We've got a customer who rolls and seam-welds sheet-metal shells for tanks, and two people carry each one from the rolls to the welder by hand. I'd like an overhead gantry loading robot that picks a shell up, carries it along the line and sets it down. It doesn't have to turn it. Shells weigh up to 50 kg, are 440 to 630 mm in diameter and 600 mm to a metre long, and lie level across the line in cradles that leave their sides free. The sheet is thin and oily, and we mustn't dent it. The top of the shell sits anywhere from 1.35 to 1.85 m above the floor.

The run is 4.5 m at 1 m/s, with the lift at 0.5 m/s, over machines 1.2 m high. It should set down within 5 mm of the mark along the line. The customer has two concrete pads, each 700 mm square, 7 m apart between centres, and a crane passes at 4.4 m. There's 400 V three-phase and air at 6 bar. If power or air fails, the shell must stay up and stay gripped. The cell is fenced and has a stop circuit.

Each one is built to order for a single customer, about a dozen a year, so the next line will want other lengths and we can't spend on moulds or special tooling. We're a welding and machining shop. We stock no rolled beams and nothing longer than 6 m. On site we have one forklift, so keep every lift under 400 kg. Price it in the middle: solid and easy to repair, with bought parts any dealer has.

# The design

## What the loads come to

I estimate the trolley with mast and drives at 167 kg and the ram with gripper at 90 kg. With a 50 kg shell, 307 kg travels and 140 kg is lifted.

- **Travel:** 1.5 m/s² takes 307 × 1.5 = 460 N, plus about 30 N of rolling drag.
- **Lift:** 140 × 9.81 = 1,370 N.
- **Emergency stop, ram down:** at 4 m/s² the hanging 140 kg pushes with 560 N, 2.3 m below the rack. That is 1,290 N m. The weight on wheels 155 mm from the middle resists with only 3,010 × 0.155 = 467 N m, so the trolley would tip without something under the track.

## The main choices

| Question | Taken | Weighed against it | Why that loses |
|---|---|---|---|
| Running gear | flanged wheels on a steel flange | profile rails | rails want a machined seat 7 m long |
| Sway | one track, with a light guide beam below | track alone | 0.3 mm of keeper play over 117 mm becomes 6 mm at 2.3 m down |
| Travel drive | rack and pinion | driven wheels | 3,010 N × 0.15 on oily steel = 450 N, under the 490 N needed |
| Lift | ball screw | air cylinder | shell tops vary by 500 mm, and a plain cylinder stops only at its ends |
| Grip | claws that reach below the shell's middle | flat jaws at its sides | for twice the weight, friction alone needs 981 / (2 × 0.15) = 3,270 N a side on thin sheet |

## A 7 m track from 6 m bars

The track is an H of two 140 x 10 flanges and a 130 x 6 web. The flange joints lie 500 mm from the post centres, where bending is low. The web joint is at mid-span, where the flanges run through. With I = 14.8 × 10⁶ mm⁴, the loaded trolley bends a simply supported 7 m span by 7 mm and adds 27 MPa.

The lower flange is bright flat to h11, because wheels run on top of it and keeper rollers below with a 0.3 mm gap. Jack studs level the track. The guide beam is 80 x 80 x 4 tube, shimmed in its sockets. Posts are 150 x 200 x 5 tube on 600 mm feet, each with eight M20 anchors.

## Trolley and travel

Four 90 mm wheels carry the trolley. Four keepers stop it pitching, at about 2.1 kN each in the emergency stop: (1,290 + 300 for the trolley's own mass − 467) / 0.265 m / 2. The rear keepers sit in slots so that their gap can be set. Four guide rollers on eccentric collars close on the guide beam.

The 0.75 kW motor gives 2.56 N m × 7.5 × 0.86 / 0.030 m = 550 N at the pinion, and 2,800 rpm gives 1.17 m/s. Its 4 N m brake holds about 1,000 N, which stops 154 J in about 155 mm, or about 215 mm with its delay. Friction in the gearbox and wheels can add to that, hence the 4 m/s² taken for the emergency stop. The limit flags start 250 mm before the buffers. Full speed is allowed only with the ram raised; otherwise travel is limited to 0.25 m/s.

## Lift that holds without its belt

A 1.5 kW servo drives a 20 x 10 screw through a 1:1 toothed belt: 4.8 N m × 0.85 × 2π / 10 mm = 2,560 N, and 3,000 rpm gives 0.5 m/s. The load turns the screw back with 1,370 N × 10 mm / 2π = 2.2 N m at most. The screw has its own 4 N m brake, which a switch that watches the belt applies if the belt breaks. The servo's brake adds 8 N m.

Two 30 mm rods run in four ball bushings, 202 mm apart between centres. In the emergency stop a lower bushing takes about 560 × 1.3 / 0.202 / 2 = 1.8 kN, against 3.2 kN static. Two 8 x 60 ribs make the 20 mm mast plate a channel about 15 times as stiff along the travel. At the top stop, the rods' washers are 12 mm under the guide beam, which leaves room for the rubber stops to give.

## Grip on a thin, oily shell

Each claw has an 80 mm cylinder: 4,712 mm² × 0.6 MPa = 2,830 N, less a tenth for its seals, on about 151 mm, or 385 N m. A sprung rest gives the shell its third contact. The lower pads touch 45° below the shell's centre at 440 mm diameter, 28° at 530 and 14° at 630.

- **530 mm:** 385 N m on 475 mm, with friction counted, gives 810 N a claw. That carries 2 × 810 × (sin 28° + 0.15 cos 28°) = 975 N, about twice the shell's weight.
- **630 mm:** the same friction carries about 600 N, 1.2 times the weight. Twice the weight needs a friction of nearly 0.4, hence grooved rubber pads. Oily sheet can't be relied on for that, so before release the model that follows needs a second pair of claws for shells over 530 mm, which reach further under and carry 981 N at a friction of 0.15. Their shape and their room at the cradles have to be worked out, and changing sizes will take longer.

A rocker and two links keep the claws in step. Their ends pass 6 mm above the shell. Pilot check valves trap the air if the supply fails.

## Pieces and how they are made

At a dozen a year nearly every piece we make comes from stock bar, tube and sheet.

| Pieces | Material | Process | What it asks of the shape |
|---|---|---|---|
| Posts, guide beam, head tubes, claw bars | S235 tube | saw, drill, weld | square ends, vents in closed tubes |
| Track | S235 flats | saw, weld | joints away from high stress |
| Trolley plates, mast, yoke, rocker | S235 plate | laser; mill or tap where needed | flat outlines; accurate holes in one set-up |
| Racks | C45 | saw, cut teeth, drill | six lengths, each ending in a tooth gap |
| Wheels, axles, sleeves | C45 | turn | plain steps |
| Pinion | 16MnCr5 | hob, case-harden | ground bore |
| Guide blocks | 6061 | mill | all bores in one set-up |
| Covers, trays | DC01 | laser, fold | open sections |
| Glide deck | DX51D | laser, fold | zinc, since the chain would scrape off paint |
| Claw pads | NBR | cut from ribbed channel | one constant section |

Motors, gearbox, screw, bearings, cylinders, valve and sensors are bought.

## Cables and air

Cables and air hose rise inside the right post and enter a cable chain above the track, the cables by way of a junction box. The chain's 75 mm bend radius is 7.5 times the thickest cable. A recoil hose and a spiral cable follow the ram.

## Putting it up and keeping it running

1. Stand one post, bring in the guide beam and the second post, anchor, then shim and bolt the beam.
2. Set the track on its caps and level it.
3. Raise the lift under the guide beam, then hook both trolley plates with their wheels into the track.
4. Set the guide rollers; fit gripper, stops, chain and covers.

The servo slides 6 mm to let the belt off. The nut is greased through a plugged port with the ram raised. Before brake or screw work, the ram is run down onto its rubber stops.

## Check against the brief

| Target | Verdict |
|---|---|
| 50 kg, 440 to 630 mm | Met to 530 mm at a friction of 0.15; not met above that, and to be tested on oily sheet |
| 600 mm to 1 m long | Met for a centred shell: pads span 510 mm |
| No dents | To be worked out for the buyer's thinnest sheet and tested, at up to about 900 N a claw |
| 4.5 m at 1 m/s | Met with the ram raised: 4,964 mm between limit flags, 5,464 between buffers |
| Lift at 0.5 m/s | Met by the drive; whirling of the slender screw at 3,000 rpm is to be worked out for both ends of the stroke, and tested |
| Shell tops 1.35 to 1.85 m | Missed above 1.6 m: the rest reaches 1,251 to 2,015 mm between overtravel switches, but with the ram raised the open claws' tips, at 1,606 mm, can't pass over a higher shell. The ram must rise over 244 mm more |
| Clear 1.2 m machines | Met: 1,385 mm under a 630 mm shell with the ram at the top, and about 1,220 mm at the lowest height where the ram-raised switch allows full speed |
| Within 5 mm along the line | To be tested; the rack has 0.4 mm of backlash, and the loaded track's slope, up to about 4 mm at a lowered shell, has to be allowed for |
| Pads 7 m apart, 700 mm square | Met for size: 600 mm feet; the anchors' hold, 100 mm from the pad's edge, needs a sum with the buyer's concrete data |
| Under 4.4 m | Met as modelled: 3,973 mm at the chain. The ram's extra rise and the stroke to go with it take this to at least about 4,360 mm, so the room under the crane has to be worked out |
| 400 V, 6 bar | Met: 400 V motors, grip reckoned at 0.6 MPa |
| Stop circuit | Button and dump valve drawn; the cabinet with its safety relay isn't in the model yet |
| Hold on power or air loss | Brakes and check valves provided; to be proved on each machine |
| Lifts under 400 kg | Met by estimate: track about 250 kg |
| Other lengths, no special tooling | Bars are cut to length, with sag reworked for each span; the pads' channel must be a stock section |
| Middle price, dealers' parts | Not costed; the machined screw and long-rod cylinders are made to order, so spares have to be agreed |

Weak spots: the large shells depend on pad friction, so pads must be kept clean and replaced. A full-speed run into the buffers loads the keepers and the lift's bushings well beyond the emergency stop. The flags and speed limit guard against it, but both need inspection after one. The end stops should take such a run without overloading either, and that is missed: before release the foam buffers must give way to hydraulic ones with a longer stroke, which keep keepers and bushings within their ratings at full speed with the ram down. A 100 mm stroke stops 1 m/s at 5 m/s² on average. That alone puts 700 × 1.3 / 0.202 / 2 = 2.3 kN on a lower bushing, and the ram's swing on its rods can nearly double it, past the 3.2 kN. So the stroke has to be worked out with that swing, and so has the room for the buffers' bodies, with 179 mm between each bracket's wall and the track's next rib. The longer stroke uses some of the 464 mm to spare between the flags. Neither these buffers, the second pair of claws nor the ram's extra rise, which takes a taller gantry and a longer stroke, are in the model yet.

design.py (build123d, millimetres) builds the pieces and their assembly, and ends with product, the parts list, where each made piece names the folder of its shop programs. Its other words: bodies: what moves as one, the first standing still; joins: how the copies of a body hold; joints: a tree, each at 0 in the pose drawn; stops: copies that meet at the end of a range; loops: pins that close a linkage; couples: gears, screws, belts and cables; springs: their two ends; cables: drawn only; order: each copy with the way it comes from, and how far; show: about six seconds of the product at work; stands: false if it is held, hung or bolted down; mounted: what a wall, door or bench holds; carries: the load of its use; yearly: how many are made in a year; spec: the ratings, loads, sizes and flows of such a product; drives: what moves each axis; tools: tool points with their payload. Part 1 of 4:

FILE: design.py
"""Overhead gantry loader for rolled sheet-metal shells: travel along X, lift along Z and a pair of claws."""

from math import acos, atan2, cos, degrees, dist, hypot, pi, radians, sin, tan

from build123d import *


X, Y, Z = Vector(1, 0, 0), Vector(0, 1, 0), Vector(0, 0, 1)
BOTH = (-1, 1)
ON_BASE = (Align.CENTER, Align.CENTER, Align.MIN)
UNDER_TOP = (Align.CENTER, Align.CENTER, Align.MAX)
PITCH = {3: 0.5, 4: 0.7, 5: 0.8, 6: 1, 8: 1.25, 10: 1.5, 12: 1.75, 16: 2}
CLEAR = {3: 3.4, 4: 4.5, 5: 5.5, 6: 6.6, 8: 9, 10: 11, 12: 13.5, 16: 17.5, 20: 24}
EDGE_BREAK = 0.3  # cut edges that a hand meets are ground back this far at 45 degrees, or tumbled on small pieces

# ---- Posts. Their sizes are measured from the post's middle, +x toward mid-span.
SPAN = 7000
POST_W, POST_D, POST_WALL, POST_TOP = 150, 200, 5, 3623
FOOT, FOOT_T = 600, 20
ANCHORS = [(a * u, b * v) for u, v in ((250, 120), (120, 250)) for a in BOTH for b in BOTH]
GUSSET_W, GUSSET_H, GUSSET_T, GUSSET_NOSE = 195, 2460, 6, 10
CAP_H, CAP_WALL = 80, 12
CAP_SCREWS = [(a * 45, b * 45) for a in BOTH for b in BOTH]
ALIGN_X, ALIGN_Z = (-58, 0, 58), 3675
EXIT_Z, HOSE_HOLE, CABLE_HOLE, LEAD_HOLE = 3540, 32, 45, 20
FITTING_Y, EARTH_Z, SOCKET_Z, AIR_Z, BUTTON_Z = 50, 820, 1000, 1200, 1400  # supply fittings on the right post
SOCKET_SCREWS = [(a * 16, b * 65) for a in BOTH for b in BOTH]  # M4, for a bulkhead housing of size 24B
SOCKET_CUT, SOCKET_CUT_R = (35, 112), 3  # that housing's panel cut-out
SOCKET_FRAME, SOCKET_FRAME_T = (80, 160), 20  # a frame on the post has that cut-out and room for the wires
SOCKET_WAYS, SOCKET_WAY_D = (-38, 0, 38), 28  # three grommets behind it lead the cables into the post
FITTING_SCREWS = [(-26, 0), (26, 0)]

# ---- Corbels and guide beam
GUIDE, GUIDE_WALL, GUIDE_Z = 80, 4, 3450
SOCKET, SOCKET_WALL = 90, 3
CRUSH_D, CRUSH_WALL = 20, 3  # flush sleeves that keep the bolts from crushing the beam
SHIM_T, SHIM_H, SHIM_X = (SOCKET - GUIDE) / 2 - SOCKET_WALL, 60, (160, 315)  # picked to fill the gap once the beam lies in its socket
CORBEL_L, CORBEL_T, CORBEL_LOW, RIB_T = 228, 12, 3335, 10
CORBEL_X = POST_W / 2 + CORBEL_T
SOCKET_LOW = GUIDE_Z - GUIDE / 2 - SOCKET_WALL
CORBEL_TOP = SOCKET_LOW + SOCKET + CORBEL_T
CORBEL_RIB_X, CORBEL_BOLT_X = (142, 219, 300), (186, 265)
WEDGE_H, WEDGE_NOSE, SOLE_T = 52, 4, 6
WEDGE_SLOPE = degrees(atan2(WEDGE_H - WEDGE_NOSE, CORBEL_L))
STUDS = [(x, b * 52) for x in (151, 254) for b in BOTH]
STUD_L = 170
GUIDE_HALF = SPAN / 2 - CORBEL_X - 3

# ---- Track. The shop stocks no rolled H-section and nothing over 6 m, so it is welded from spliced flats
# The lower flange is bright flat, h11 thick, so that wheels and keepers keep their gap all along it.
TRACK_Z, TRACK_W, FLANGE_T, WEB_H, WEB_T = POST_TOP + CAP_WALL, 140, 10, 130, 6
TRACK_L, FLAT_L = SPAN + POST_W, 6000
TRACK_END_L = (TRACK_L - FLAT_L) / 2
TRACK_MID, TRACK_TOP = TRACK_Z + FLANGE_T + WEB_H / 2, TRACK_Z + 2 * FLANGE_T + WEB_H
TRACK_RIB_X, TRACK_RIB_T = (96, 198, 301), 8
STOP_X, STOP_FOOT, STOP_REACH, STOP_H, STOP_WALL = 3002, 110, 130, 100, 10
STOP_BOLTS, BUFFER_D, BUFFER_L, BUFFER_Y = (45, 85), 80, 40, 70
STOP_RIB_T, STOP_RIB_Z = 8, 40
FLAG_L, FLAG, FLAG_GAP, OVERRUN = 300, 25, 3, 250  # limit flags behind the guide beam, met this far before the buffers

# ---- Rack and pinions
MODULE, PRESSURE, BACKLASH = 2, 20, 0.4
TOOTH = pi * MODULE
RACK, RACK_TEETH, RACKS = 25, 159, 6
RACK_L, RACK_CUT = RACK_TEETH * TOOTH, 998.6
RACK_SCREW_X = (-375, -125, 125, 375)
SEAT_W, SEAT_H = 20, 20
RACK_GAP, RACK_HOLE = 1, 7.5  # the racks hang clear of the flange; at each screw a gauge sets their height from the wheels' path
RACK_X = [(k - (RACKS - 1) / 2) * RACK_L for k in range(RACKS)]
PITCH_Z = TRACK_Z - RACK_GAP - RACK + MODULE
PINION_TEETH, FELT_TEETH = 30, 18
PINION_Z, FELT_Z = PITCH_Z - MODULE * PINION_TEETH / 2, PITCH_Z - MODULE * FELT_TEETH / 2

# ---- Cable chain
SHEET_T, SHEET_R = 1.5, 2
TRAY_START, TRAY_L, TRAY_H = -2977, 1590, 28
TRAY_SCREWS = [(x, b * 59) for x in (-700, 700) for b in BOTH]
TRAY_X = [TRAY_START + TRAY_L * (k + 0.5) for k in range(3)]
CHAIN_W, CHAIN_H, CHAIN_R, CHAIN_LINK, CHAIN_WALL = 90, 36, 75, 50, 6  # it bends at 7.5 diameters of the thickest cable
CHAIN_FIXED, CHAIN_TOWED = 190, -1545
CHAIN_BEND = -2175
CHAIN_Z = TRACK_TOP + SHEET_T + CHAIN_H / 2
CHAIN_SCREW_Y, CHAIN_SCREW_IN, CHAIN_FOOT = 30, 20, 4
GLIDE_W, GLIDE_FOOT = 100, 16  # past the fixed end the upper run glides on a deck over the cables
SADDLE_X, SADDLE_Y = (1900, 2500, 3100), 52
BOX_X, BOX_L, BOX_W, BOX_H, BOX_ENTRY = 3335, 160, 100, 85, 30  # junction box, where the fixed cables meet the chain's
BOX_SCREWS = [(a * 55, b * 60) for a in BOTH for b in BOTH]

# ---- Trolley. Its sizes are measured from its middle.
TROLLEY_X = -1610
PLATE, PLATE_T, PLATE_R, PLATE_Z, PLATE_Y = 460, 12, 20, 3520, 98
WHEEL_X, WHEEL_D = 155, 90
AXLE_Z = TRACK_Z + FLANGE_T + WHEEL_D / 2
# Rollers under the track, two on each plate, keep the trolley from pitching and rolling; the rear ones are set in slots
KEEPER_X, KEEPER_D, KEEPER_GAP, KEEPER_SLOT = (-200, 110), 52, 0.3, (24, 20.5)
KEEPER_Z = TRACK_Z - KEEPER_GAP - KEEPER_D / 2
TIE_X, TIE_Z = (-202, 0, 202), 3510
TIE_THREAD, END_THREAD = 22, 18  # depths of the M10 holes in plate edges and rod ends
FLOOR_Z, FLOOR_T = 3302, 20
DOWEL_X, DOWEL_D, DOWEL_L = 101, 10, 28  # two in each edge of the floor locate the plates
DOWEL_SLOT = 12  # the dowel by the drive stands in a reamed hole, the other in a slot this long, which takes up the scatter of their distance
STRIKER_W, STRIKER_T = 68, 12  # pads inside the plates' ends meet the buffers
WINDOW_D, WINDOWS = 85, [(0, 3590), (-120, 3400)]
DRIVE_X, GEARBOX_Y, WORM_OFFSET, GEAR_RATIO = 175, -200, 50, 7.5
GEARBOX_PILOT, GEARBOX_PCD, GEARBOX_HUB, MOTOR_FACE = 70, 90, 46, 117  # size 50 worm gearbox
TIE_AT, TIE_SCREW = (41, 3480), -15  # cable tie behind the bundle
LIMIT_X, LIMIT_Z, SWITCH_HOLE = 180, 3470, 12.5  # further apart than the overrun, so that a flag reaches only its own switch
CHANNEL_L, CHANNEL_H, CHANNEL_W, CHANNEL_WALL = 830, 90, 50, 6
CHANNEL_SCREW_X, CHANNEL_SCREW_Y, CHANNEL_EYE_X = 200, 62, 350
CHANNEL_NOTCH = (92, 25)  # the guide rods rise through it
ROLLER_X, ROLLER_D, ROLLER_STUD, SPACER_L = 370, 52, 41, 16  # track roller KRE52
ECCENTRIC_D, ECCENTRIC_L, THROW, ROLLER_GAP = 24, 18, 1, 0.1  # its eccentric collar sets it on the beam
ROLLER_Y = GUIDE / 2 + ROLLER_GAP + ROLLER_D / 2
BRACE_W, BRACE_T = 40, 8
TOW_X, TOW_W, TOW_T, TOW_R, TOW_LOW = -5, 60, 6, 8, 3690
TOW_TOP = CHAIN_Z + 2 * CHAIN_R - CHAIN_H / 2
TOW_SLOT, TOW_SLOT_Z = (95, 30), 3860
TRAVEL_END = STOP_X - BUFFER_L - PLATE / 2
FLAG_X = TRAVEL_END - OVERRUN + LIMIT_X + FLAG_L / 2
UCFL_BOLTS, UCFL_T, UCFL_SCREW = 99, 13, 31.5  # flange bearing UCFL205
KEY_W, KEY_H, KEY_DEPTH = 8, 7, 4  # DIN 6885 A in a 25 shaft
KEYWAY_TOP, KEYWAY_R = 15.8, 0.5
DRIVE_KEYS = [(GEARBOX_Y, 63), (10, 36)]  # middle, length

# ---- Lift. Its sizes are measured from the ball screw's axis.
LIFT_X = -1665
LIFT_STROKE, LIFT_UP, LEAD = 800, 20, 10
MAST_X, MAST_T, MAST_D, MAST_LOW = 62, 20, 160, 2286
TOP_T, TOP_FROM, TOP_TO = 24, -75, 112
MAST_TOP = FLOOR_Z - TOP_T
TOP_SCREWS = [(x, b * y) for x, y in ((-58, 32), (96, 38)) for b in BOTH]
KNEE_W, KNEE_H, KNEE_T = 66, 175, 6
GUARD_W, GUARD_T, GUARD_LOW = 38, 3, 2945
MAST_RIB_W, MAST_RIB_T, MAST_RIB_FOOT = 60, 8, (45, 120)  # two ribs in the long cover make the mast a channel, 15 times as stiff as its plate
MAST_RIB_Y, MAST_RIB_SCREW = MAST_D / 2 - SHEET_T, 33
SEAT_X, SEAT_TOP = MAST_X + 1, 2580  # the guide blocks' seat is milled after welding, square to the flange's top
MAST_CLAMPS = [(b * 25, z) for z in (2640, 3120) for b in BOTH]  # holes that hold the mast on the mill
LUG, LUG_L = 16, 30
SHORT_COVER = dict(low=2283, high=2937, screws=(2328, 2520, 2710, 2900), bends=[(61, -80), (-50, -80), (-70, -40), (-70, 40), (-50, 80), (61, 80)])
LONG_COVER = dict(low=2305, high=3245, screws=(2555, 2780, 3010), bends=[(83, 80), (233, 80), (275, 38), (275, -38), (233, -80), (83, -80)])
SHORT_SCREW_X, LONG_SCREW_X = MAST_X - LUG / 2, MAST_X + MAST_T + MAST_RIB_SCREW
COVER_NOTCH = (65, 18)
ROD_D, ROD_X, ROD_Y, ROD_PASS = 30, 30, 50, 39  # the rods rise through mast flange and floor
RODS = [(ROD_X, b * ROD_Y) for b in BOTH]
BLOCK_W, BLOCK_D, BLOCK_H, BLOCK_Z = 99, MAST_D - 2 * SHEET_T, 80, (MAST_LOW, 2488)
BLOCK_SCREWS = [(a * 17, BLOCK_H / 2 + b * 19) for a in BOTH for b in BOTH]
BLOCK_DOWELS = [(0, BLOCK_H / 2 + b * 28) for b in BOTH]
BUSHING_D, BUSHING_L, BUSHING_Z, ROD_HOLE = 47, 68, 6, 31  # self-aligning ball bushing to ISO 10285
BUSHING_GROOVE = dict(d=49.5, z=BUSHING_Z + BUSHING_L, width=1.85)  # for a circlip DIN 472 47
BARREL_D, BARREL_WALL, BARREL_BORE, BARREL_PASS, BARREL_SEAT = 60, 5, 60.3, 62, 56
TUBE_D, TUBE_WALL, WIPER_D = 35, 5, 39
CAP_D, CAP_T, CAP_SPIGOT, CAP_PCD, CAP_SINK = 104, 12, 3, 90, (11, 6.5)  # the head's cap lies in a milled pocket, which the welding jig's plug keeps round
HEAD_D, HEAD_L, HEAD_PCD, HEAD_TOP = 70, 178, 54, FLOOR_Z - CAP_T
HEAD_Z = HEAD_TOP - HEAD_L
COLLAR_L, COLLAR_SOCKET = 34, 20
BARREL_Z = MAST_LOW + BLOCK_H - BARREL_SEAT + 2  # it hangs clear of both blocks
BARREL_L = HEAD_Z - COLLAR_L + COLLAR_SOCKET - BARREL_Z
SCREW_D, JOURNAL, THRUST_D, THRUST_W = 20, 15, 35, 11  # ball screw 20 x 10 in two bearings 7202
SCREW_LOW, NUT_Z, CARRIER_L, CARRIER_SOCKET, CARRIER_SCREW = 2300, 3158, 42, 20, 34.5
NUT_D, NUT_L, NIPPLE_Z, PORT_D = 40, 45, 27, 16  # with the ram raised, the nut's grease nipple stands behind a plug in the head's back
# A split ring on the nut's carrier runs in head and barrel, so that the nut steadies the screw against whirling
GUIDE_RING_D, GUIDE_RING_T, GUIDE_RING_W = BARREL_D - 2 * BARREL_WALL - 0.3, 2.5, 9.5
CARRIER_GROOVE = dict(d=GUIDE_RING_D - 2 * GUIDE_RING_T, z=18, width=9.7)  # ISO 10766, less the play that a drawn bore needs
THRUST_TOP = HEAD_TOP - CAP_SPIGOT
SCREW_SHOULDER, SCREW_END, LOCK_NUT_H = THRUST_TOP - 2 * THRUST_W, 12, 9
SCREW_NOSE = THRUST_TOP + LOCK_NUT_H + 2
BRAKE_D, BRAKE_H, BRAKE_PCD, BRAKE_KEY = 76, 20, 66, (3311, 18)  # a second brake, on the screw itself, holds the ram without the belt
BRAKE_LEAD_X, BRAKE_LEAD_HOLE = 97, 12
# The belt runs on top of the trolley's floor. A screw draws the servo back to tension it; slid 6 toward the ball screw, it lets the belt off.
SERVO_X, SERVO_PCD, SERVO_FLANGE, SERVO_PLATE_T = 180, 115, 14, 12  # 100 frame servo
SERVO_Z = FLOOR_Z - SERVO_PLATE_T
SERVO_PLATE, SERVO_SLIDE, SERVO_TONGUE = (120, 160), (-6, 3), (80, 30)
SERVO_SLOTS = [(a * 28, b * 66) for a in BOTH for b in BOTH]
PULLEY_TEETH, PULLEY_D, PULLEY_FLANGE, BELT_W, BELT_T, BELT_Z = 32, 49.8, 54, 25, 1.8, 3327  # HTD 5M
PULLEY_TOP, PULLEY_SCREW, SERVO_SHAFT, SERVO_KEY_Z = BELT_W + 15, BELT_W + 9, 19, 3331
RING_D, RING_BORE, RING_T, STRIKE_T, WASHER_T, STOP_D = 50, 33, 20, 4, 6, 36  # rubber stops for 50 J
RING_Z = BLOCK_Z[1] + BLOCK_H
ROD_TOP = RING_Z + RING_T + STRIKE_T + LIFT_STROKE - LIFT_UP
# The rear guide rod is the flag of three switches, which therefore stay switched to the end of the stroke
SWITCH_GAP = 2
LIFT_SWITCH_Z = (3250, RING_Z + RING_T + STRIKE_T + WASHER_T + 25)  # ram raised, and overtravel 25 above the lower stop
LIFT_TOP_Z = ROD_TOP + WASHER_T + 9  # overtravel 11 below the upper stop
REAR_SWITCHES = [(LIFT_X - TROLLEY_X + ROD_X, LIFT_TOP_Z), (40, BELT_Z + BELT_W / 2)]  # that switch, and one that sees the belt
BOARD_W, BOARD_H, BOARD_T, BOARD_Z, STANDOFF = 100, 110, 1.6, 2890, 10
BOARD_HOLES = [(a * 45, b * 50) for a in BOTH for b in BOTH]
BOARD_PLUGS = {"J1": (-8, 45), "J2": (-24, 28), "J3": (-8, 28), "J4": (24, 10), "J5": (28, -45), "J6": (-20, -45), "J7": (8, 28), "J8": (24, 28), "J9": (32, 45)}
UNION_Y, UNION_Z, UNION_AXIS, UNION_SCREWS = -52, 2720, 26, (-22, 22)
MAST_EARTH, MAST_TIE = (-30, 2975), (0, 2740)

# ---- Gripper. Its sizes are measured from the lift's axis, +x toward the claw in question.
FRAME_TUBE, FRAME_WALL, FRAME_Z, SIDE_L, SIDE_Y, CROSS_X = 40, 3, 2148, 430, 290, 95
INNER_Y = SIDE_Y - FRAME_TUBE / 2
DECK_Z, DECK_T, DECK_FROM, DECK_TO, DECK_D = FRAME_Z + FRAME_TUBE / 2, 12, -125, 185, 170
YOKE_T, YOKE_FROM, YOKE_TO, YOKE_D = 20, -85, 115, 150
YOKE_TOP = DECK_Z + DECK_T + YOKE_T
YOKE_SCREWS = [(x, b * 55) for x in (-68, 98) for b in BOTH]
SLEEVE_L = MAST_LOW - LIFT_UP - RING_T - YOKE_TOP
PLUG_L = 10
TUBE_L = NUT_Z - CARRIER_L + CARRIER_SOCKET - YOKE_TOP - PLUG_L
VALVE_X, VALVE_SCREWS, VALVE_INLET = 155, (-20, 20), 11
PIVOT, CLAW_SWING, SHAFT_D, SHAFT_L, SHAFT_PLAY = (290, 2160), 30, 25, 616, 0.05
CHEEK_T, BEARING_TILT = 12, -28
HOOD_H, HOOD_L, HOOD_SCREW_X, HOOD_WINDOW = 56, 647, (-70, 5), (60, 240)
HOOD = [(79, -36), (30, HOOD_H), (-94, HOOD_H)]
HOOD_END = [*HOOD, (-94, 4), (40, -61)]
CHEEK = [(-140, -32), (-75, -32), (-20, -40), (50, -48), (66, -24), (25, HOOD_H - SHEET_T), (-88, HOOD_H - SHEET_T), (-88, 8), (-140, 8)]
RIB, RIB_R, RIB_CENTRE, RIB_FROM, RIB_TO, RIB_CAP_T = 35, 480, (-15, 1745), -16, 43.5, 2
RIB_WALL, TOP_BAR_CORNER = 4, 2  # the ribs are thick-walled tube and the top bar is solid, for the cylinder's pull at every grip
TOP_BAR_AT, BARS_AT, BAR, BAR_WALL = 41, (-5.5, -14.5), 20, 2
PAD_T, PAD_L, PAD_Y = 8, 240, 135
PAD_LEG, PAD_WALL, PAD_GROOVE, PAD_GROOVES = 14, 3, 1.5, (-6, -2, 2, 6)  # the pads wrap their bars, and grooves drain the sheet's oil
WEB_L, CLAW_WEB_T, WEB_LEAN = 130, 5, 8
HANGER_T = 20
ARM_T, ARM_Y, ARM_R, HUB_L, HUB_SCREW = 15, INNER_Y - HANGER_T - 1, 28, 27, 11
LINK_PIN, ROCKER_Z, ROCKER_ARM, ROCKER_LEAN, ROD_END_W, ROD_END_L = (310, 2078), 2076, 48, 28, 22, 50
EYE_T, EYE_R, EYE_REACH, PIN_D, LUG_BUSH_D = 15, 16, 80, 16, 18
JAW_T, JAW_L, JAW_GAP, JAW_FLARE = 10, 25, 36, 30  # the claw's lug saddles the top bar with two jaws
REAR_FORK = dict(width=90, gap=50, throat=22)  # swivel flange MP2 for an 80 bore
ROD_FORK = dict(width=32, gap=16, throat=32)  # rod clevis ISO 8140 M16
CYLINDER_Y, CYLINDER_Z, CYLINDER_BORE, CYLINDER_STROKE, CYLINDER_L, CYLINDER_W = 72, 2098, 80, 80, 134, 96  # ISO 21287
REST_W, REST_T, REST_R, REST_LOW, REST_HIGH, REST_PAD_L = 40, 10, 12, 2046, 2160, 100
REST_TRAVEL, REST_PLATE_T, REST_PIN_D, REST_PIN_L, REST_PIN_X = 20, 12, 8, 50, 34  # its pad rides on two shoulder screws ISO 7379
REST_PLATE_Z = REST_LOW + REST_T - REST_PIN_L - REST_PLATE_T
REST_SPRING = dict(wire=1, outer=15, active_coils=9.5, free_length=52, fitted_length=REST_PIN_L - REST_T)


def polar(r, angle, centre=(0, 0)):
    return centre[0] + r * cos(radians(angle)), centre[1] + r * sin(radians(angle))


def from_top_bar(point):
    """A point of the claw, measured from the top bar: outward, and up along the rib."""
    u, v = point[0] - TOP_BAR[0], point[1] - TOP_BAR[1]
    return polar(hypot(u, v), degrees(atan2(v, u)) - TOP_BAR_AT)


TOP_BAR = polar(RIB_R, TOP_BAR_AT, RIB_CENTRE)
ROD_PIN, BARREL_PIN = polar(RIB_R - EYE_REACH, TOP_BAR_AT, RIB_CENTRE), (-CROSS_X, CYLINDER_Z)
CYLINDER_PINS = dist(ROD_PIN, BARREL_PIN)
CYLINDER_SLOPE = degrees(atan2(ROD_PIN[1] - BARREL_PIN[1], ROD_PIN[0] - BARREL_PIN[0]))
# The rocker stands where both links come out equally long.
CRANK = polar(ROCKER_ARM, 90 + ROCKER_LEAN)
ROCKER_X = CRANK[1] * (LINK_PIN[1] - ROCKER_Z) / (LINK_PIN[0] + CRANK[0])
LINKS = [((s * LINK_PIN[0], LINK_PIN[1]), (ROCKER_X - s * CRANK[0], ROCKER_Z - s * CRANK[1])) for s in BOTH]
LINK_L = dist(*LINKS[0])

WHEEL_GAP, WHEEL_SEAT, WHEEL_BEARING = 18.5, 29, 20.6  # double-row bearing 3204: 20 x 47 x 20.6, its turning outer ring in an N7 seat
WHEEL = dict(outside=[(108, 0), (110, 1), (110, 5), (106, 7), (WHEEL_D, 7), (WHEEL_D, 35), (WHEEL_D - 2, 36)],
             inside=[(48, 0), (46.98, 0.5), (46.98, WHEEL_SEAT - WHEEL_GAP + WHEEL_BEARING), (40, WHEEL_SEAT - WHEEL_GAP + WHEEL_BEARING), (40, 36)])
WHEEL_GROOVE = dict(d=49.5, z=WHEEL_SEAT - WHEEL_GAP - 1.85, width=1.85)  # for a circlip DIN 472 47
AXLE_HEAD = WHEEL_SEAT + WHEEL_BEARING
AXLE = dict(outside=[(13, -38), (16, -36.5), (16, -10), (19, -10), (19.99, -9.5), (19.99, AXLE_HEAD), (27, AXLE_HEAD), (27, AXLE_HEAD + 5), (25, AXLE_HEAD + 6)])
AXLE_RELIEF = dict(d=13, z=-14, width=4)
AXLE_KEY, AXLE_KEY_L, AXLE_KEY_HOLE = 6, 8, 11  # a hexagon socket holds the axle while its nut is tightened
KEEPER_AXLE = dict(outside=[(9.4, -11.5), (12, -10.2), (12, 4), (19, 4), (19.99, 4.5), *AXLE["outside"][5:]])  # it ends inside the front plate
KEEPER_RELIEF = dict(d=9.4, z=0.5, width=3.5)
KEEPER_KEY = 10
WHEEL_SLEEVE = dict(outside=[(40, 0), (40, 15), (27, 17), (27, WHEEL_SEAT)], inside=[(20.5, 0), (20.5, WHEEL_SEAT)])
ROLLER_SPACER = dict(outside=[(34, 0), (34, SPACER_L - 0.5), (33, SPACER_L)], inside=[(ECCENTRIC_D + 0.5, 0), (ECCENTRIC_D + 0.5, SPACER_L)])
TIE_ROD = dict(outside=[(24, 0), (25, 0.5), (25, 2 * PLATE_Y - 0.5), (24, 2 * PLATE_Y)])
SHAFT_FROM, SHAFT_TO = GEARBOX_Y - GEARBOX_HUB + 1, 148
DRIVE_SHAFT = dict(outside=[(23, SHAFT_FROM), (24.98, SHAFT_FROM + 1), (24.98, GEARBOX_Y + GEARBOX_HUB), (30, GEARBOX_Y + GEARBOX_HUB), (30, -RACK / 2), (24.98, -RACK / 2),
    (24.98, SHAFT_TO - 1), (23, SHAFT_TO)])
PINION_TIP, PINION_L, PINION_SCREW = MODULE * (PINION_TEETH + 2), 45, 35
PINION = dict(outside=[(PINION_TIP, 0), (PINION_TIP, RACK), (52, RACK), (48, RACK + 2), (48, PINION_L - 1), (46, PINION_L)],
    inside=[(26, 0), (25, 0.5), (25, PINION_L - 0.5), (26, PINION_L)])
SCREW_HEAD = dict(outside=[(HEAD_D - 2, 0), (HEAD_D, 1), (HEAD_D, HEAD_L - 0.5), (HEAD_D - 1, HEAD_L)],
                  inside=[(59, 0), (58, 0.5), (58, 10), (51, 10), (50, 11), (50, HEAD_L - 35), (30, HEAD_L - 35), (30, SCREW_SHOULDER - HEAD_Z), (THRUST_D, SCREW_SHOULDER - HEAD_Z),
                      (THRUST_D, HEAD_L - 0.5), (THRUST_D + 1, HEAD_L)])
HEAD_CAP = dict(outside=[(THRUST_D - 1, -CAP_SPIGOT), (THRUST_D - 0.05, 0.5 - CAP_SPIGOT), (THRUST_D - 0.05, 0), (CAP_D - 1, 0), (CAP_D - 0.06, 0.5), (CAP_D - 0.06, CAP_T)],
                inside=[(30, -CAP_SPIGOT), (30, CAP_T)])
COLLAR = dict(outside=[(HEAD_D - 4, 0), (HEAD_D, 2), (HEAD_D, COLLAR_L - 1), (HEAD_D - 2, COLLAR_L), (57.9, COLLAR_L), (57.9, COLLAR_L + 8.5), (56.9, COLLAR_L + 9)],
              inside=[(BARREL_BORE + 1, 0), (BARREL_BORE, 0.5), (BARREL_BORE, COLLAR_SOCKET), (51, COLLAR_SOCKET), (50, COLLAR_SOCKET + 1), (50, COLLAR_L + 8),
                  (51, COLLAR_L + 9)])
CARRIER = dict(outside=[(44, 0), (47, 3), (47, CARRIER_L - 1), (45, CARRIER_L)],
    inside=[(TUBE_D + 1.2, 0), (TUBE_D + 0.2, 0.5), (TUBE_D + 0.2, CARRIER_SOCKET), (30, CARRIER_SOCKET), (30, CARRIER_L)])
PLUG = dict(outside=[(TUBE_D - 2, 0), (TUBE_D, 1), (TUBE_D, PLUG_L), (24.7, PLUG_L), (24.7, 29), (22.7, 30)], inside=[(12, 0), (12, 30)])
TAIL_BUSH = dict(outside=[(22.5, 0), (24.5, 1), (24.5, 13.8), (22.5, 14.8)], inside=[(12.15, 0), (12.15, 14.8)])
STOP_SLEEVE = dict(outside=[(RING_D - 1, 0), (RING_D, 0.5), (RING_D, SLEEVE_L - 0.5), (RING_D - 1, SLEEVE_L)], inside=[(31.2, 0), (30.2, 0.5), (30.2, SLEEVE_L)])
ROD_L = ROD_TOP - YOKE_TOP
GUIDE_ROD = dict(outside=[(ROD_D - 1, 0), (ROD_D, 0.5), (ROD_D, ROD_L - 0.5), (ROD_D - 1, ROD_L)])
END_WASHER = dict(outside=[(STOP_D, 0), (STOP_D, WASHER_T - 1), (STOP_D - 2, WASHER_T)], inside=[(CLEAR[10], 0), (CLEAR[10], WASHER_T)])
HUB = dict(outside=[(43, 0), (45, 1), (45, HUB_L), (35.8, HUB_L), (35.8, HUB_L + ARM_T - 0.5), (34.8, HUB_L + ARM_T)],
    inside=[(SHAFT_D + 1, 0), (SHAFT_D, 0.5), (SHAFT_D, HUB_L + ARM_T - 0.5), (SHAFT_D + 1, HUB_L + ARM_T)])
BARREL_PIN_PROFILE, ROD_PIN_PROFILE = ([(21, -4), (22, -3.5), (22, 0), (15.95, 0), (15.95, fork["width"] + 4), (13.95, fork["width"] + 5)] for fork in (REAR_FORK, ROD_FORK))
BARREL_PIN_GROOVE, ROD_PIN_GROOVE = (dict(d=12, z=fork["width"] + 0.5, width=1.35) for fork in (REAR_FORK, ROD_FORK))  # for E-clips DIN 6799 12
ROCKER_GROOVE = dict(d=23.9, z=HANGER_T + ARM_T + HUB_L + 2, width=1.3)  # for a circlip DIN 471 25
ROCKER_PIN = dict(outside=[(31, -4), (32, -3.5), (32, 0), (25.05, 0), (25.05, HANGER_T - 1), (24.93, HANGER_T), (24.93, ROCKER_GROOVE["z"] + 4),
    (22.93, ROCKER_GROOVE["z"] + 5)])


# ---------------------------------------------------------------- Features that many pieces share

def at(x, y, z, way=Z, across=None):
    """A place whose own z points along way and whose own x along across."""
    return Plane((x, y, z), x_dir=across or (Y if abs(way.X) > 0.9 else X), z_dir=way).location


def drill(places, d, depth=None):
    """Holes right through, or to a depth from each place."""
    with Locations(*places):
        if depth:
            Cylinder(d / 2, depth, align=UNDER_TOP, mode=Mode.SUBTRACT)
        else:
            Hole(d / 2)


def tap(places, d, depth):
    """Blind threads, with the core hole three pitches deeper."""
    drill(places, d, depth)
    drill(places, round(d - PITCH[d] + 0.01, 1), depth + 3 * PITCH[d])


def boss(places, d, height, mode=Mode.ADD):
    with Locations(*places):
        Cylinder(d / 2, height, align=ON_BASE, mode=mode)


def block(x0, x1, y0, y1, z0, z1, mode=Mode.ADD):
    with Locations(((x0 + x1) / 2, (y0 + y1) / 2, (z0 + z1) / 2)):
        Box(x1 - x0, y1 - y0, z1 - z0, mode=mode)


def hexagon(flats, z0, z1, mode=Mode.ADD):
    with BuildSketch(Plane.XY.offset(z0)) as sketch:
        RegularPolygon(flats / 2, 6, major_radius=False)
    extrude(sketch.sketch, z1 - z0, mode=mode)


def bolt_circle(d, centre=(0, 0), angles=(45, 135, 225, 315)):
    return [polar(d / 2, a, centre) for a in angles]


def three_holes(d):
    return bolt_circle(d, angles=(0, 120, 240))


def outline(points, plane=Plane.XY):
    with BuildSketch(plane) as sketch:
        Polygon(*points, align=None)
    face = sketch.sketch.face()
    return face if face.normal_at().dot(plane.z_dir) > 0 else -face


def tube_section(w, h, wall, plane=Plane.XY):
    """Cold-formed hollow section, EN 10219: the corners are two walls in radius."""
    with BuildSketch(plane) as sketch:
        RectangleRounded(w, h, 2 * wall)
        RectangleRounded(w - 2 * wall, h - 2 * wall, wall, mode=Mode.SUBTRACT)
    return sketch.sketch


def half_section(outside, inside=None):
    bore = inside or [(0, outside[0][1]), (0, outside[-1][1])]
    return outline([(d / 2, z) for d, z in [*outside, *bore[::-1]]], Plane.XZ)


def groove(d, z, width, other):
    """A turned groove from diameter d to beyond the surface at diameter other."""
    low, high = sorted((d, other))
    revolve(half_section([(high, z), (high, z + width)], [(low, z), (low, z + width)]), Axis.Z, mode=Mode.SUBTRACT)


def bent_section(corners, thick, radius):
    """Sheet that follows the corners with one face and lies to their right."""
    ways = [(Vector(b) - Vector(a)).normalized() for a, b in zip(corners, corners[1:])]
    rights = [Vector(w.Y, -w.X) for w in ways]
    mitres = [(p + q) / (1 + p.dot(q)) for p, q in zip([rights[0], *rights], [*rights, rights[-1]])]
    inner = [Vector(c) + m * thick for c, m in zip(corners, mitres)]
    outside = [p.cross(q).Z < 0 for p, q in zip(ways, ways[1:])]
    with BuildSketch() as sketch:
        with BuildLine():
            FilletPolyline(*corners, radius=[radius + thick if out else radius for out in outside])
            FilletPolyline(*inner, radius=[radius if out else radius + thick for out in outside])
            Line(corners[0], inner[0])
            Line(corners[-1], inner[-1])
        make_face()
    return sketch.sketch


def gear_section(teeth, backlash):
    """Involute teeth, the first on +x."""
    pitch = MODULE * teeth / 2
    base, root, tip = pitch * cos(radians(PRESSURE)), pitch - 1.25 * MODULE, pitch + MODULE
    involute = lambda r: tan(acos(base / r)) - acos(base / r)
    half = lambda r: degrees((TOOTH - backlash * 2) / (4 * pitch) + involute(pitch) - involute(max(r, base)))
    radii = [base + (tip - base) * f for f in (0, 0.15, 0.4, 0.7, 1)]
    with BuildSketch() as sketch:
        with BuildLine():
            for k in range(teeth):
                mid, step = 360 * k / teeth, 360 / teeth
                for side in BOTH:
                    Line(polar(root, mid + side * half(root)), polar(base, mid + side * half(base)))
                    Spline(*[polar(r, mid + side * half(r)) for r in radii])
                ThreePointArc(polar(tip, mid - half(tip)), polar(tip, mid), polar(tip, mid + half(tip)))
                ThreePointArc(polar(root, mid + half(root)), polar(root, mid + step / 2), polar(root, mid + step - half(root)))
        make_face()
    return sketch.sketch


def keyseat(d, middle, length, width=KEY_W, depth=KEY_DEPTH):
    """A closed keyseat on +x of a shaft along z."""
    with BuildSketch(Plane((d / 2 - depth, 0, middle), x_dir=Z, z_dir=X)) as slot:
        SlotOverall(length, width)
    extrude(slot.sketch, d, mode=Mode.SUBTRACT)


# ---------------------------------------------------------------- Posts and corbels

def make_foot_plate():
    with BuildPart() as foot:
        with BuildSketch():
            RectangleRounded(FOOT, FOOT, 20)
            Circle(40, mode=Mode.SUBTRACT)  # grout and vent hole
        extrude(amount=FOOT_T)
        drill(ANCHORS, CLEAR[20])
    return foot.part


def make_post():
    with BuildPart() as post:
        extrude(tube_section(POST_W, POST_D, POST_WALL), POST_TOP - FOOT_T)
    return post.part


def make_supply_post():
    """The right post, which carries the cables and the air hose up inside it."""
    outer = lambda y, z: at(-POST_W / 2, y, z - FOOT_T, -X)
    with BuildPart() as post:
        add(make_post())
        drill([at(0, POST_D / 2, EXIT_Z - FOOT_T, Y)], HOSE_HOLE, POST_WALL)
        drill([at(0, -POST_D / 2, EXIT_Z - FOOT_T, -Y)], CABLE_HOLE, POST_WALL)
        drill([outer(FITTING_Y, SOCKET_Z + v) for v in SOCKET_WAYS], SOCKET_WAY_D, POST_WALL)
        drill([outer(FITTING_Y, BUTTON_Z), outer(-FITTING_Y, AIR_Z)], LEAD_HOLE, POST_WALL)
        drill([outer(FITTING_Y, EARTH_Z)], 5, POST_WALL)
        drill([outer(y + u, z + v) for y, z in ((FITTING_Y, BUTTON_Z), (-FITTING_Y, AIR_Z)) for u, v in FITTING_SCREWS], 5, POST_WALL)
    return post.part


def make_socket_frame():
    with BuildPart() as frame:
        with BuildSketch():
            RectangleRounded(*SOCKET_FRAME, 5)
            RectangleRounded(*SOCKET_CUT, SOCKET_CUT_R, mode=Mode.SUBTRACT)
        extrude(amount=SOCKET_FRAME_T)
        tap([at(u, v, SOCKET_FRAME_T) for u, v in SOCKET_SCREWS], 4, 11)
    return frame.part


def make_post_gusset():
    with BuildPart() as gusset:
        extrude(outline([(0, 0), (GUSSET_W, 0), (GUSSET_W, GUSSET_NOSE), (GUSSET_NOSE, GUSSET_H), (0, GUSSET_H)]), GUSSET_T)
    return gusset.part


def make_post_cap():
    """A channel: the track is screwed down in it, and bolts in its cheeks align the web."""
    with BuildPart() as cap:
        Box(POST_W, POST_D, CAP_H, align=ON_BASE)
        with Locations((0, 0, CAP_WALL)):
            Box(POST_W, POST_D - 2 * CAP_WALL, CAP_H, align=ON_BASE, mode=Mode.SUBTRACT)
        drill(CAP_SCREWS, 12)
        drill([at(x, 0, ALIGN_Z - POST_TOP, Y) for x in ALIGN_X], 10)
    return cap.part


def make_corbel_back():
    with BuildPart() as back:
        with BuildSketch():
            Rectangle(POST_D, CORBEL_TOP - CORBEL_LOW, align=(Align.CENTER, Align.MIN))
        extrude(amount=CORBEL_T)
    return back.part


def make_beam_socket():
    with BuildPart() as socket:
        extrude(tube_section(SOCKET, SOCKET, SOCKET_WALL, Plane.YZ), CORBEL_L)
        drill([at(x - CORBEL_X, 0, GUIDE_Z - SOCKET_LOW - SOCKET / 2, Y) for x in CORBEL_BOLT_X], CLEAR[12])
    return socket.part


def make_lower_shelf():
    with BuildPart() as shelf:
        with BuildSketch():
            Rectangle(CORBEL_L, POST_D, align=(Align.MIN, Align.CENTER))
        extrude(amount=CORBEL_T)
    return shelf.part


def make_upper_shelf():
    with BuildPart() as shelf:
        add(make_lower_shelf())
        drill([(x - CORBEL_X, y) for x, y in STUDS], 16)
    return shelf.part


def make_corbel_rib():
    with BuildPart() as rib:
        with BuildSketch():
            Rectangle((POST_D - SOCKET) / 2, SOCKET)
        extrude(amount=RIB_T)
    return rib.part


def make_corbel_wedge():
    with BuildPart() as wedge:
        extrude(outline([(0, 0), (0, -WEDGE_H), (CORBEL_L, -WEDGE_NOSE), (CORBEL_L, 0)]), RIB_T)
    return wedge.part


def make_corbel_sole():
    with BuildPart() as sole:
        with BuildSketch():
            Rectangle(CORBEL_L, POST_D, align=(Align.MIN, Align.CENTER))
        extrude(amount=SOLE_T)
    return sole.part


# ---------------------------------------------------------------- Beams

def make_guide_beam():
    """Half of the lower beam, from mid-span; the halves are butt welded and dressed flush."""
    with BuildPart() as beam:
        extrude(tube_section(GUIDE, GUIDE, GUIDE_WALL, Plane.YZ), GUIDE_HALF)
        drill([at(SPAN / 2 - x, 0, 0, Y) for x in CORBEL_BOLT_X], CRUSH_D)
    return beam.part


def make_beam_sleeve():
    with BuildPart() as sleeve:
        with BuildSketch():
            Circle(CRUSH_D / 2)
            Circle(CRUSH_D / 2 - CRUSH_WALL, mode=Mode.SUBTRACT)
        extrude(amount=GUIDE / 2, both=True)
    return sleeve.part


def make_beam_shim():
    with BuildPart() as shim:
        with BuildSketch():
            with Locations((sum(SHIM_X) / 2, 0)):
                RectangleRounded(SHIM_X[1] - SHIM_X[0], SHIM_H, 5)
        extrude(amount=SHIM_T)
        drill([(x, 0) for x in CORBEL_BOLT_X], CLEAR[12])
    return shim.part


def make_lower_flange():
    with BuildPart() as flange:
        Box(FLAT_L, TRACK_W, FLANGE_T, align=ON_BASE)
    return flange.part


def make_upper_flange():
    with BuildPart() as flange:
        add(make_lower_flange())
        drill([(middle + x, y) for middle in TRAY_X for x, y in TRAY_SCREWS], 5)
        drill([(x, b * SADDLE_Y) for x in SADDLE_X if x < FLAT_L / 2 for b in BOTH], 5)
        drill([(CHAIN_FIXED - CHAIN_SCREW_IN, b * CHAIN_SCREW_Y) for b in BOTH], 6)
    return flange.part


def make_lower_flange_end():
    with BuildPart() as end:
        block(-POST_W / 2, TRACK_END_L - POST_W / 2, -TRACK_W / 2, TRACK_W / 2, 0, FLANGE_T)
        drill(CAP_SCREWS, CLEAR[12])
        drill(STUDS, CLEAR[16])
    return end.part


def make_upper_flange_end():
    with BuildPart() as end:
        block(-POST_W / 2, TRACK_END_L - POST_W / 2, -TRACK_W / 2, TRACK_W / 2, 0, FLANGE_T)
        drill(CAP_SCREWS, 22)  # the track screws and their driver pass here
        drill([(SPAN / 2 - SADDLE_X[-1], b * SADDLE_Y) for b in BOTH], 5)
        drill([(SPAN / 2 - BOX_X + x, y) for x, y in BOX_SCREWS], 5)
    return end.part


def make_track_web():
    with BuildPart() as web:
        block(0, TRACK_L / 2, -WEB_T / 2, WEB_T / 2, -WEB_H / 2, WEB_H / 2)
        drill([at(STOP_X + x, 0, 0, Y) for x in STOP_BOLTS], CLEAR[12])
    return web.part


def make_track_rib():
    with BuildPart() as rib:
        with BuildSketch() as sketch:
            Rectangle((TRACK_W - WEB_T) / 2, WEB_H, align=(Align.MIN, Align.CENTER))
            chamfer(sketch.vertices().group_by(Axis.X)[0], 10)  # clears the web's seams
        extrude(amount=TRACK_RIB_T)
    return rib.part


def make_rack_seat():
    with BuildPart() as seat:
        Box(FLAT_L, SEAT_W, SEAT_H)
        drill([at(middle + x, 0, 0, Y) for middle in RACK_X for x in RACK_SCREW_X], 6)
    return seat.part


def make_limit_flag():
    with BuildPart() as flag:
        Box(FLAG_L, FLAG, FLAG)
    return flag.part


def make_rack():
    """Teeth up, the pitch line on z = 0. Each length ends in the middle of a gap."""
    slope, depth, end = tan(radians(PRESSURE)), 1.25 * MODULE, RACK_CUT / 2
    foot, tip = TOOTH / 4 + depth * slope, TOOTH / 4 - MODULE * slope
    tooth = [(-foot, -depth), (-tip, MODULE), (tip, MODULE), (foot, -depth)]
    teeth = [((k - (RACK_TEETH - 1) / 2) * TOOTH + x, z) for k in range(RACK_TEETH) for x, z in tooth]
    with BuildPart() as rack:
        extrude(outline([(-end, -depth), *teeth, (end, -depth), (end, MODULE - RACK), (-end, MODULE - RACK)], Plane.XZ.offset(-RACK / 2)), RACK)
        drill([at(x, 0, MODULE - RACK - RACK_GAP + SEAT_H / 2, Y) for x in RACK_SCREW_X], RACK_HOLE)
    return rack.part


def make_stop_bracket():
    """An angle: its foot, along x, lies on the track's web."""
    with BuildPart() as bracket:
        extrude(outline([(0, 0), (STOP_FOOT, 0), (STOP_FOOT, STOP_WALL), (STOP_WALL, STOP_WALL), (STOP_WALL, STOP_REACH), (0, STOP_REACH)]), STOP_H / 2, both=True)
        drill([at(x, 0, 0, Y) for x in STOP_BOLTS], CLEAR[12])
        drill([at(0, BUFFER_Y - WEB_T / 2, 0, X)], CLEAR[12])
    return bracket.part


def make_stop_rib():
    wall, foot, reach, clip = STOP_WALL, STOP_FOOT - 6, STOP_REACH - 6, STOP_WALL + 8
    with BuildPart() as rib:
        extrude(outline([(wall, clip), (clip, wall), (foot, wall), (foot, clip), (clip, reach), (wall, reach)]), STOP_RIB_T)
    return rib.part


TRAY = [(TRACK_W / 2, TRAY_H), (TRACK_W / 2, 0), (-TRACK_W / 2, 0), (-TRACK_W / 2, TRAY_H)]


def make_chain_tray():
    with BuildPart() as tray:
        extrude(bent_section(TRAY, SHEET_T, SHEET_R), TRAY_L - 1, dir=Z)
        drill([at(y, 0, (TRAY_L - 1) / 2 + x, Y) for x, y in TRAY_SCREWS], CLEAR[5])
        drill([at(b * CHAIN_SCREW_Y, 0, (TRAY_L - 1) / 2 + CHAIN_FIXED - CHAIN_SCREW_IN - TRAY_X[1], Y) for b in BOTH], CLEAR[6])
    return tray.part


GLIDE = [(-GLIDE_W / 2 - GLIDE_FOOT, SHEET_T), (-GLIDE_W / 2, SHEET_T), (-GLIDE_W / 2, CHAIN_H), (GLIDE_W / 2, CHAIN_H), (GLIDE_W / 2, SHEET_T), (GLIDE_W / 2 + GLIDE_FOOT, SHEET_T)]


def make_glide_deck():
    """A hat section as high as the chain's lower run, in the last tray."""
    with BuildPart() as deck:
        extrude(bent_section(GLIDE, SHEET_T, SHEET_R), TRAY_L - 1, dir=Z)
        drill([at(y, 0, (TRAY_L - 1) / 2 + x, Y) for x, y in TRAY_SCREWS], CLEAR[5])
    return deck.part


# ---------------------------------------------------------------- Trolley

def on_plate(points):
    return [(x, z - PLATE_Z) for x, z in points]


PLATE_SLOT, PLATE_DOWEL = on_plate((s * DOWEL_X, FLOOR_Z + FLOOR_T / 2) for s in BOTH)


def side_plate():
    with BuildPart() as plate:
        with BuildSketch():
            RectangleRounded(PLATE, PLATE, PLATE_R)
        extrude(amount=PLATE_T)
        drill(on_plate((s * WHEEL_X, AXLE_Z) for s in BOTH), 20)
        drill(on_plate((x, z) for x in TIE_X for z in (TIE_Z, FLOOR_Z + FLOOR_T / 2)), CLEAR[10])
        drill([PLATE_DOWEL], DOWEL_D)
        with BuildSketch():
            with Locations(PLATE_SLOT):
                SlotOverall(DOWEL_SLOT, DOWEL_D)
        extrude(amount=PLATE_T, mode=Mode.SUBTRACT)
    return plate.part


def make_front_plate():
    with BuildPart() as plate:
        add(side_plate())
        drill(on_plate(WINDOWS), WINDOW_D)
        drill(on_plate([(DRIVE_X, PINION_Z)]), GEARBOX_PILOT)
        drill(on_plate(bolt_circle(GEARBOX_PCD, (DRIVE_X, PINION_Z))), CLEAR[8])
        drill(on_plate((x, KEEPER_Z) for x in KEEPER_X), 12)
        drill(on_plate([(TIE_AT[0], TIE_AT[1] + TIE_SCREW)]), 5)
    return plate.part


def make_rear_plate():
    with BuildPart() as plate:
        add(side_plate())
        drill(on_plate([(DRIVE_X, PINION_Z)]), 36)
        drill(on_plate((DRIVE_X, PINION_Z + s * UCFL_BOLTS / 2) for s in BOTH), 12)
        drill(on_plate((s * LIMIT_X, LIMIT_Z) for s in BOTH), SWITCH_HOLE)  # for the limit switches
        drill(on_plate(REAR_SWITCHES), 12)
        drill(on_plate([(0, FELT_Z)]), 16)  # for the greaser
        with BuildSketch():
            with Locations(*on_plate((x, KEEPER_Z) for x in KEEPER_X)):
                SlotOverall(*KEEPER_SLOT, rotation=90)  # the keeper rollers are set in these
        extrude(amount=PLATE_T, mode=Mode.SUBTRACT)
    return plate.part


def make_striker_pad():
    with BuildPart() as pad:
        with BuildSketch():
            Rectangle(STRIKER_W, BUFFER_D)
        extrude(amount=STRIKER_T)
    return pad.part


TOW = [(-PLATE_Y - PLATE_T - TOW_T, TOW_LOW - TOW_TOP), (-PLATE_Y - PLATE_T - TOW_T, 0), (CHAIN_W / 2 + 5, 0)]


def make_tow_arm():
    """Under the chain it is only as long as the chain's end bracket, so that the bend can come right up to it."""
    bend, side, end = TOW[1][0] + TOW_T + TOW_R, TOW[2][0], CHAIN_TOWED - TROLLEY_X - TOW_X + TOW_W / 2
    start = end - 2 * CHAIN_SCREW_IN
    with BuildPart() as arm:
        extrude(bent_section(TOW, TOW_T, TOW_R), TOW_W, dir=Z)
        block(-side, side, -TOW_T, 0, 0, start, Mode.SUBTRACT)
        extrude(outline([(bend + TOW_T, start), (side, start), (side, end), (-side, end)], Plane.XZ), TOW_T)
        drill([at(b * CHAIN_SCREW_Y, 0, end - CHAIN_SCREW_IN, Y) for b in BOTH], 6)
        with BuildSketch(at(TOW[0][0], TOW_SLOT_Z - TOW_TOP, TOW_W / 2, X)):
            SlotOverall(*TOW_SLOT)
        extrude(amount=TOW_T, mode=Mode.SUBTRACT)
    return arm.part


def make_trolley_floor():
    lift = LIFT_X - TROLLEY_X
    with BuildPart() as floor:
        with BuildSketch():
            Rectangle(PLATE, 2 * PLATE_Y)
        extrude(amount=FLOOR_T)
        with BuildSketch(Pos(lift, 0)):  # clears the screw's brake, its lead and the guide rods
            Circle(CAP_D / 2 + 1)
            with Locations(*RODS):
                Circle(ROD_PASS / 2)
            with Locations((BRAKE_LEAD_X / 2, 0)):
                SlotCenterToCenter(BRAKE_LEAD_X, FLOOR_T)
        extrude(amount=FLOOR_T, mode=Mode.SUBTRACT)
        drill([(lift + SERVO_X, 0)], 70)  # the servo's pulley passes here
        drill([(lift + SERVO_X + x, y) for x, y in SERVO_SLOTS], 8)
        drill([(lift + x, y) for x, y in TOP_SCREWS], CLEAR[10])
        drill([(a * CHANNEL_SCREW_X, b * CHANNEL_SCREW_Y) for a in BOTH for b in BOTH], CLEAR[8])
        tap([at(x, b * PLATE_Y, FLOOR_T / 2, Y * b) for x in TIE_X for b in BOTH], 10, TIE_THREAD)
        drill([at(s * DOWEL_X, b * PLATE_Y, FLOOR_T / 2, Y * b) for s in BOTH for b in BOTH], DOWEL_D, DOWEL_L - PLATE_T + 3)
    return floor.part

def make_tension_lug():
    """Under the floor's end, which is y = 0; the belt's tension screw pulls against it."""
    with BuildPart() as lug:
        block(-LUG, 0, -LUG, 0, -LUG_L / 2, LUG_L / 2)
        drill([at(0, -SERVO_PLATE_T / 2, 0, X)], CLEAR[6])
    return lug.part


def make_tie_rod():
    with BuildPart() as rod:
        revolve(half_section(**TIE_ROD), Axis.Z)
        tap([at(0, 0, 0, -Z), at(0, 0, 2 * PLATE_Y)], 10, TIE_THREAD)
    return rod.part


def make_wheel():
    with BuildPart() as wheel:
        revolve(half_section(**WHEEL), Axis.Z)
        groove(**WHEEL_GROOVE, other=44)
    return wheel.part


def make_wheel_axle():
    with BuildPart() as axle:
        revolve(half_section(**AXLE), Axis.Z)
        groove(**AXLE_RELIEF, other=18)
        end = AXLE["outside"][0][1]
        drill([at(0, 0, end, -Z)], AXLE_KEY, AXLE_KEY_HOLE)
        hexagon(AXLE_KEY, end, end + AXLE_KEY_L, Mode.SUBTRACT)
    return axle.part


def make_keeper_axle():
    with BuildPart() as axle:
        revolve(half_section(**KEEPER_AXLE), Axis.Z)
        groove(**KEEPER_RELIEF, other=14)
        head = KEEPER_AXLE["outside"][-1][1]
        drill([at(0, 0, head)], KEEPER_KEY, AXLE_KEY_HOLE)
        hexagon(KEEPER_KEY, head - AXLE_KEY_L, head, Mode.SUBTRACT)
    return axle.part


def make_wheel_sleeve():
    with BuildPart() as sleeve:
        revolve(half_section(**WHEEL_SLEEVE), Axis.Z)
    return sleeve.part


def make_roller_spacer():
    with BuildPart() as spacer:
        revolve(half_section(**ROLLER_SPACER), Axis.Z)
    return spacer.part


def make_guide_channel():
    """Its back on z = 0, its flanges up; the flange on +y carries the rollers."""
    inward = lambda y: PLATE_Y - 1 - y
    with BuildPart() as channel:
        Box(CHANNEL_L, CHANNEL_H, CHANNEL_W, align=ON_BASE)
        with Locations((0, 0, CHANNEL_WALL)):
            Box(CHANNEL_L, CHANNEL_H - 2 * CHANNEL_WALL, CHANNEL_W, align=ON_BASE, mode=Mode.SUBTRACT)
        drill([(s * CHANNEL_EYE_X, 5) for s in BOTH], 35)
        drill([(x, z - FLOOR_Z - FLOOR_T - CHANNEL_H / 2) for x, z in REAR_SWITCHES], SWITCH_HOLE + 1.5)
        block(-CHANNEL_NOTCH[0] / 2, CHANNEL_NOTCH[0] / 2, -CHANNEL_H / 2, CHANNEL_H / 2, CHANNEL_W - CHANNEL_NOTCH[1], CHANNEL_W, Mode.SUBTRACT)
        drill([at(s * ROLLER_X, CHANNEL_H / 2, inward(ROLLER_Y), Y) for s in BOTH], ECCENTRIC_D, CHANNEL_WALL)
        drill([at(s * x, -CHANNEL_H / 2, inward(CHANNEL_SCREW_Y), -Y) for s in BOTH for x in (CHANNEL_SCREW_X, ROLLER_X)], CLEAR[8], CHANNEL_WALL)
    return channel.part


def make_channel_brace():
    with BuildPart() as brace:
        with BuildSketch():
            RectangleRounded(BRACE_W, 2 * PLATE_Y - 2, 5)
        extrude(amount=BRACE_T)
        drill([(0, b * CHANNEL_SCREW_Y) for b in BOTH], CLEAR[8])
    return brace.part


def make_drive_shaft():
    with BuildPart() as shaft:
        revolve(half_section(**DRIVE_SHAFT), Axis.Z)
        for middle, length in DRIVE_KEYS:
            keyseat(SHAFT_D, middle, length)
        tap([at(0, 0, SHAFT_FROM, -Z)], 10, END_THREAD)
    return shaft.part


def make_pinion():
    with BuildPart() as pinion:
        extrude(gear_section(PINION_TEETH, BACKLASH), RACK, dir=Z)
        revolve(half_section([(52, 0), *PINION["outside"][2:]]), Axis.Z)
        revolve(half_section(PINION["inside"]), Axis.Z, mode=Mode.SUBTRACT)
        with BuildSketch():
            RectangleRounded(KEYWAY_TOP, KEY_W, KEYWAY_R, align=(Align.MIN, Align.CENTER))
        extrude(amount=PINION_L, mode=Mode.SUBTRACT)
        drill([at(24, 0, PINION_SCREW, X)], 6, 12)
    return pinion.part


# ---------------------------------------------------------------- Lift

def make_mast():
    """Its x runs across the trolley, its y up from its lower edge, its z from the lift's side."""
    up = lambda z: z - MAST_LOW
    with BuildPart() as mast:
        with BuildSketch():
            Rectangle(MAST_D, up(MAST_TOP), align=(Align.CENTER, Align.MIN))
        extrude(amount=MAST_T)
        block(-MAST_D / 2, MAST_D / 2, 0, up(SEAT_TOP), 0, SEAT_X - MAST_X, Mode.SUBTRACT)
        drill([(y, up(z)) for y, z in MAST_CLAMPS], CLEAR[6])
        drill([(y, up(z + v)) for z in BLOCK_Z for y, v in BLOCK_SCREWS], CLEAR[8])
        drill([(y, up(z + v)) for z in BLOCK_Z for y, v in BLOCK_DOWELS], 8)
        drill([(ROD_Y, up(z)) for z in LIFT_SWITCH_Z], SWITCH_HOLE)
        tap([at(y, up(BOARD_Z + v), MAST_T) for y, v in BOARD_HOLES], 3, 8)
        tap([at(UNION_Y, up(UNION_Z + v), MAST_T) for v in UNION_SCREWS], 5, 10)
        tap([at(MAST_EARTH[0], up(MAST_EARTH[1]), MAST_T), at(MAST_TIE[0], up(MAST_TIE[1] + TIE_SCREW), MAST_T)], 5, 10)
    return mast.part


def make_mast_flange():
    with BuildPart() as flange:
        with BuildSketch():
            with Locations(((TOP_FROM + TOP_TO) / 2, 0)):
                RectangleRounded(TOP_TO - TOP_FROM, 2 * PLATE_Y - 6, 10)
        extrude(amount=TOP_T)
        drill([(0, 0)], HEAD_D + 2)
        drill([at(0, 0, TOP_T)], CAP_D, CAP_T)
        drill(three_holes(CAP_PCD), 6)
        drill(RODS, ROD_PASS)
        drill([(BRAKE_LEAD_X, 0)], BRAKE_LEAD_HOLE)
        drill(TOP_SCREWS, 10)
    return flange.part


def make_mast_knee():
    with BuildPart() as knee:
        extrude(outline([(0, 0), (-KNEE_W, 0), (-KNEE_W, -6), (-6, -KNEE_H), (0, -KNEE_H)]), KNEE_T)
    return knee.part


def make_rod_guard():
    with BuildPart() as guard:
        block(-GUARD_W, 0, GUARD_LOW - MAST_TOP, 0, 0, GUARD_T)
    return guard.part


def make_mast_rib():
    """It tapers at the top, where the knees take over."""
    top, (foot, rise) = MAST_TOP - MAST_LOW, MAST_RIB_FOOT
    with BuildPart() as rib:
        extrude(outline([(0, 0), (foot, 0), (MAST_RIB_W, rise), (MAST_RIB_W, top - KNEE_H), (TOP_TO - MAST_X - MAST_T, top), (0, top)]), MAST_RIB_T)
        drill([(MAST_RIB_SCREW, z - MAST_LOW) for z in LONG_COVER["screws"]], 5)
    return rib.part


def make_servo_plate():
    """Slides under the trolley's floor to tension the belt."""
    back, on = SERVO_SLIDE
    with BuildPart() as plate:
        with BuildSketch():
            RectangleRounded(*SERVO_PLATE, 6)
            RectangleRounded(*SERVO_TONGUE, 3, align=(Align.MIN, Align.CENTER))
            with Locations(*((x - (back + on) / 2, y) for x, y in SERVO_SLOTS)):
                SlotCenterToCenter(on - back, CLEAR[8], mode=Mode.SUBTRACT)
        extrude(amount=SERVO_PLATE_T)
        drill([(0, 0)], 95.6)  # for the servo's 95 pilot
        drill(bolt_circle(SERVO_PCD), 8)
        tap([at(SERVO_TONGUE[0], 0, SERVO_PLATE_T / 2, X)], 6, 21)
    return plate.part


def make_cover_lug():
    with BuildPart() as lug:
        Box(LUG, LUG, LUG_L)
        drill([at(0, 0, 0, Y)], 5)
    return lug.part


def make_screw_head():
    """Holds the ball screw's thrust bearings."""
    with BuildPart() as head:
        revolve(half_section(**SCREW_HEAD), Axis.Z)
        tap([at(x, y, HEAD_L) for x, y in bolt_circle(HEAD_PCD)], 6, 18)
        drill([at(0, HEAD_D / 2, NUT_Z + NIPPLE_Z - HEAD_Z, Y)], PORT_D, PORT_D)
    return head.part


def make_head_cap():
    """Its spigot centres the head and clamps the thrust bearings; its rim centres both in the mast's flange."""
    with BuildPart() as cap:
        revolve(half_section(**HEAD_CAP), Axis.Z)
        drill(RODS, ROD_PASS)
        drill(bolt_circle(HEAD_PCD) + three_holes(CAP_PCD), CLEAR[6])
        drill([at(x, y, CAP_T) for x, y in bolt_circle(HEAD_PCD)], *CAP_SINK)
        drill(three_holes(BRAKE_PCD), 4)
    return cap.part
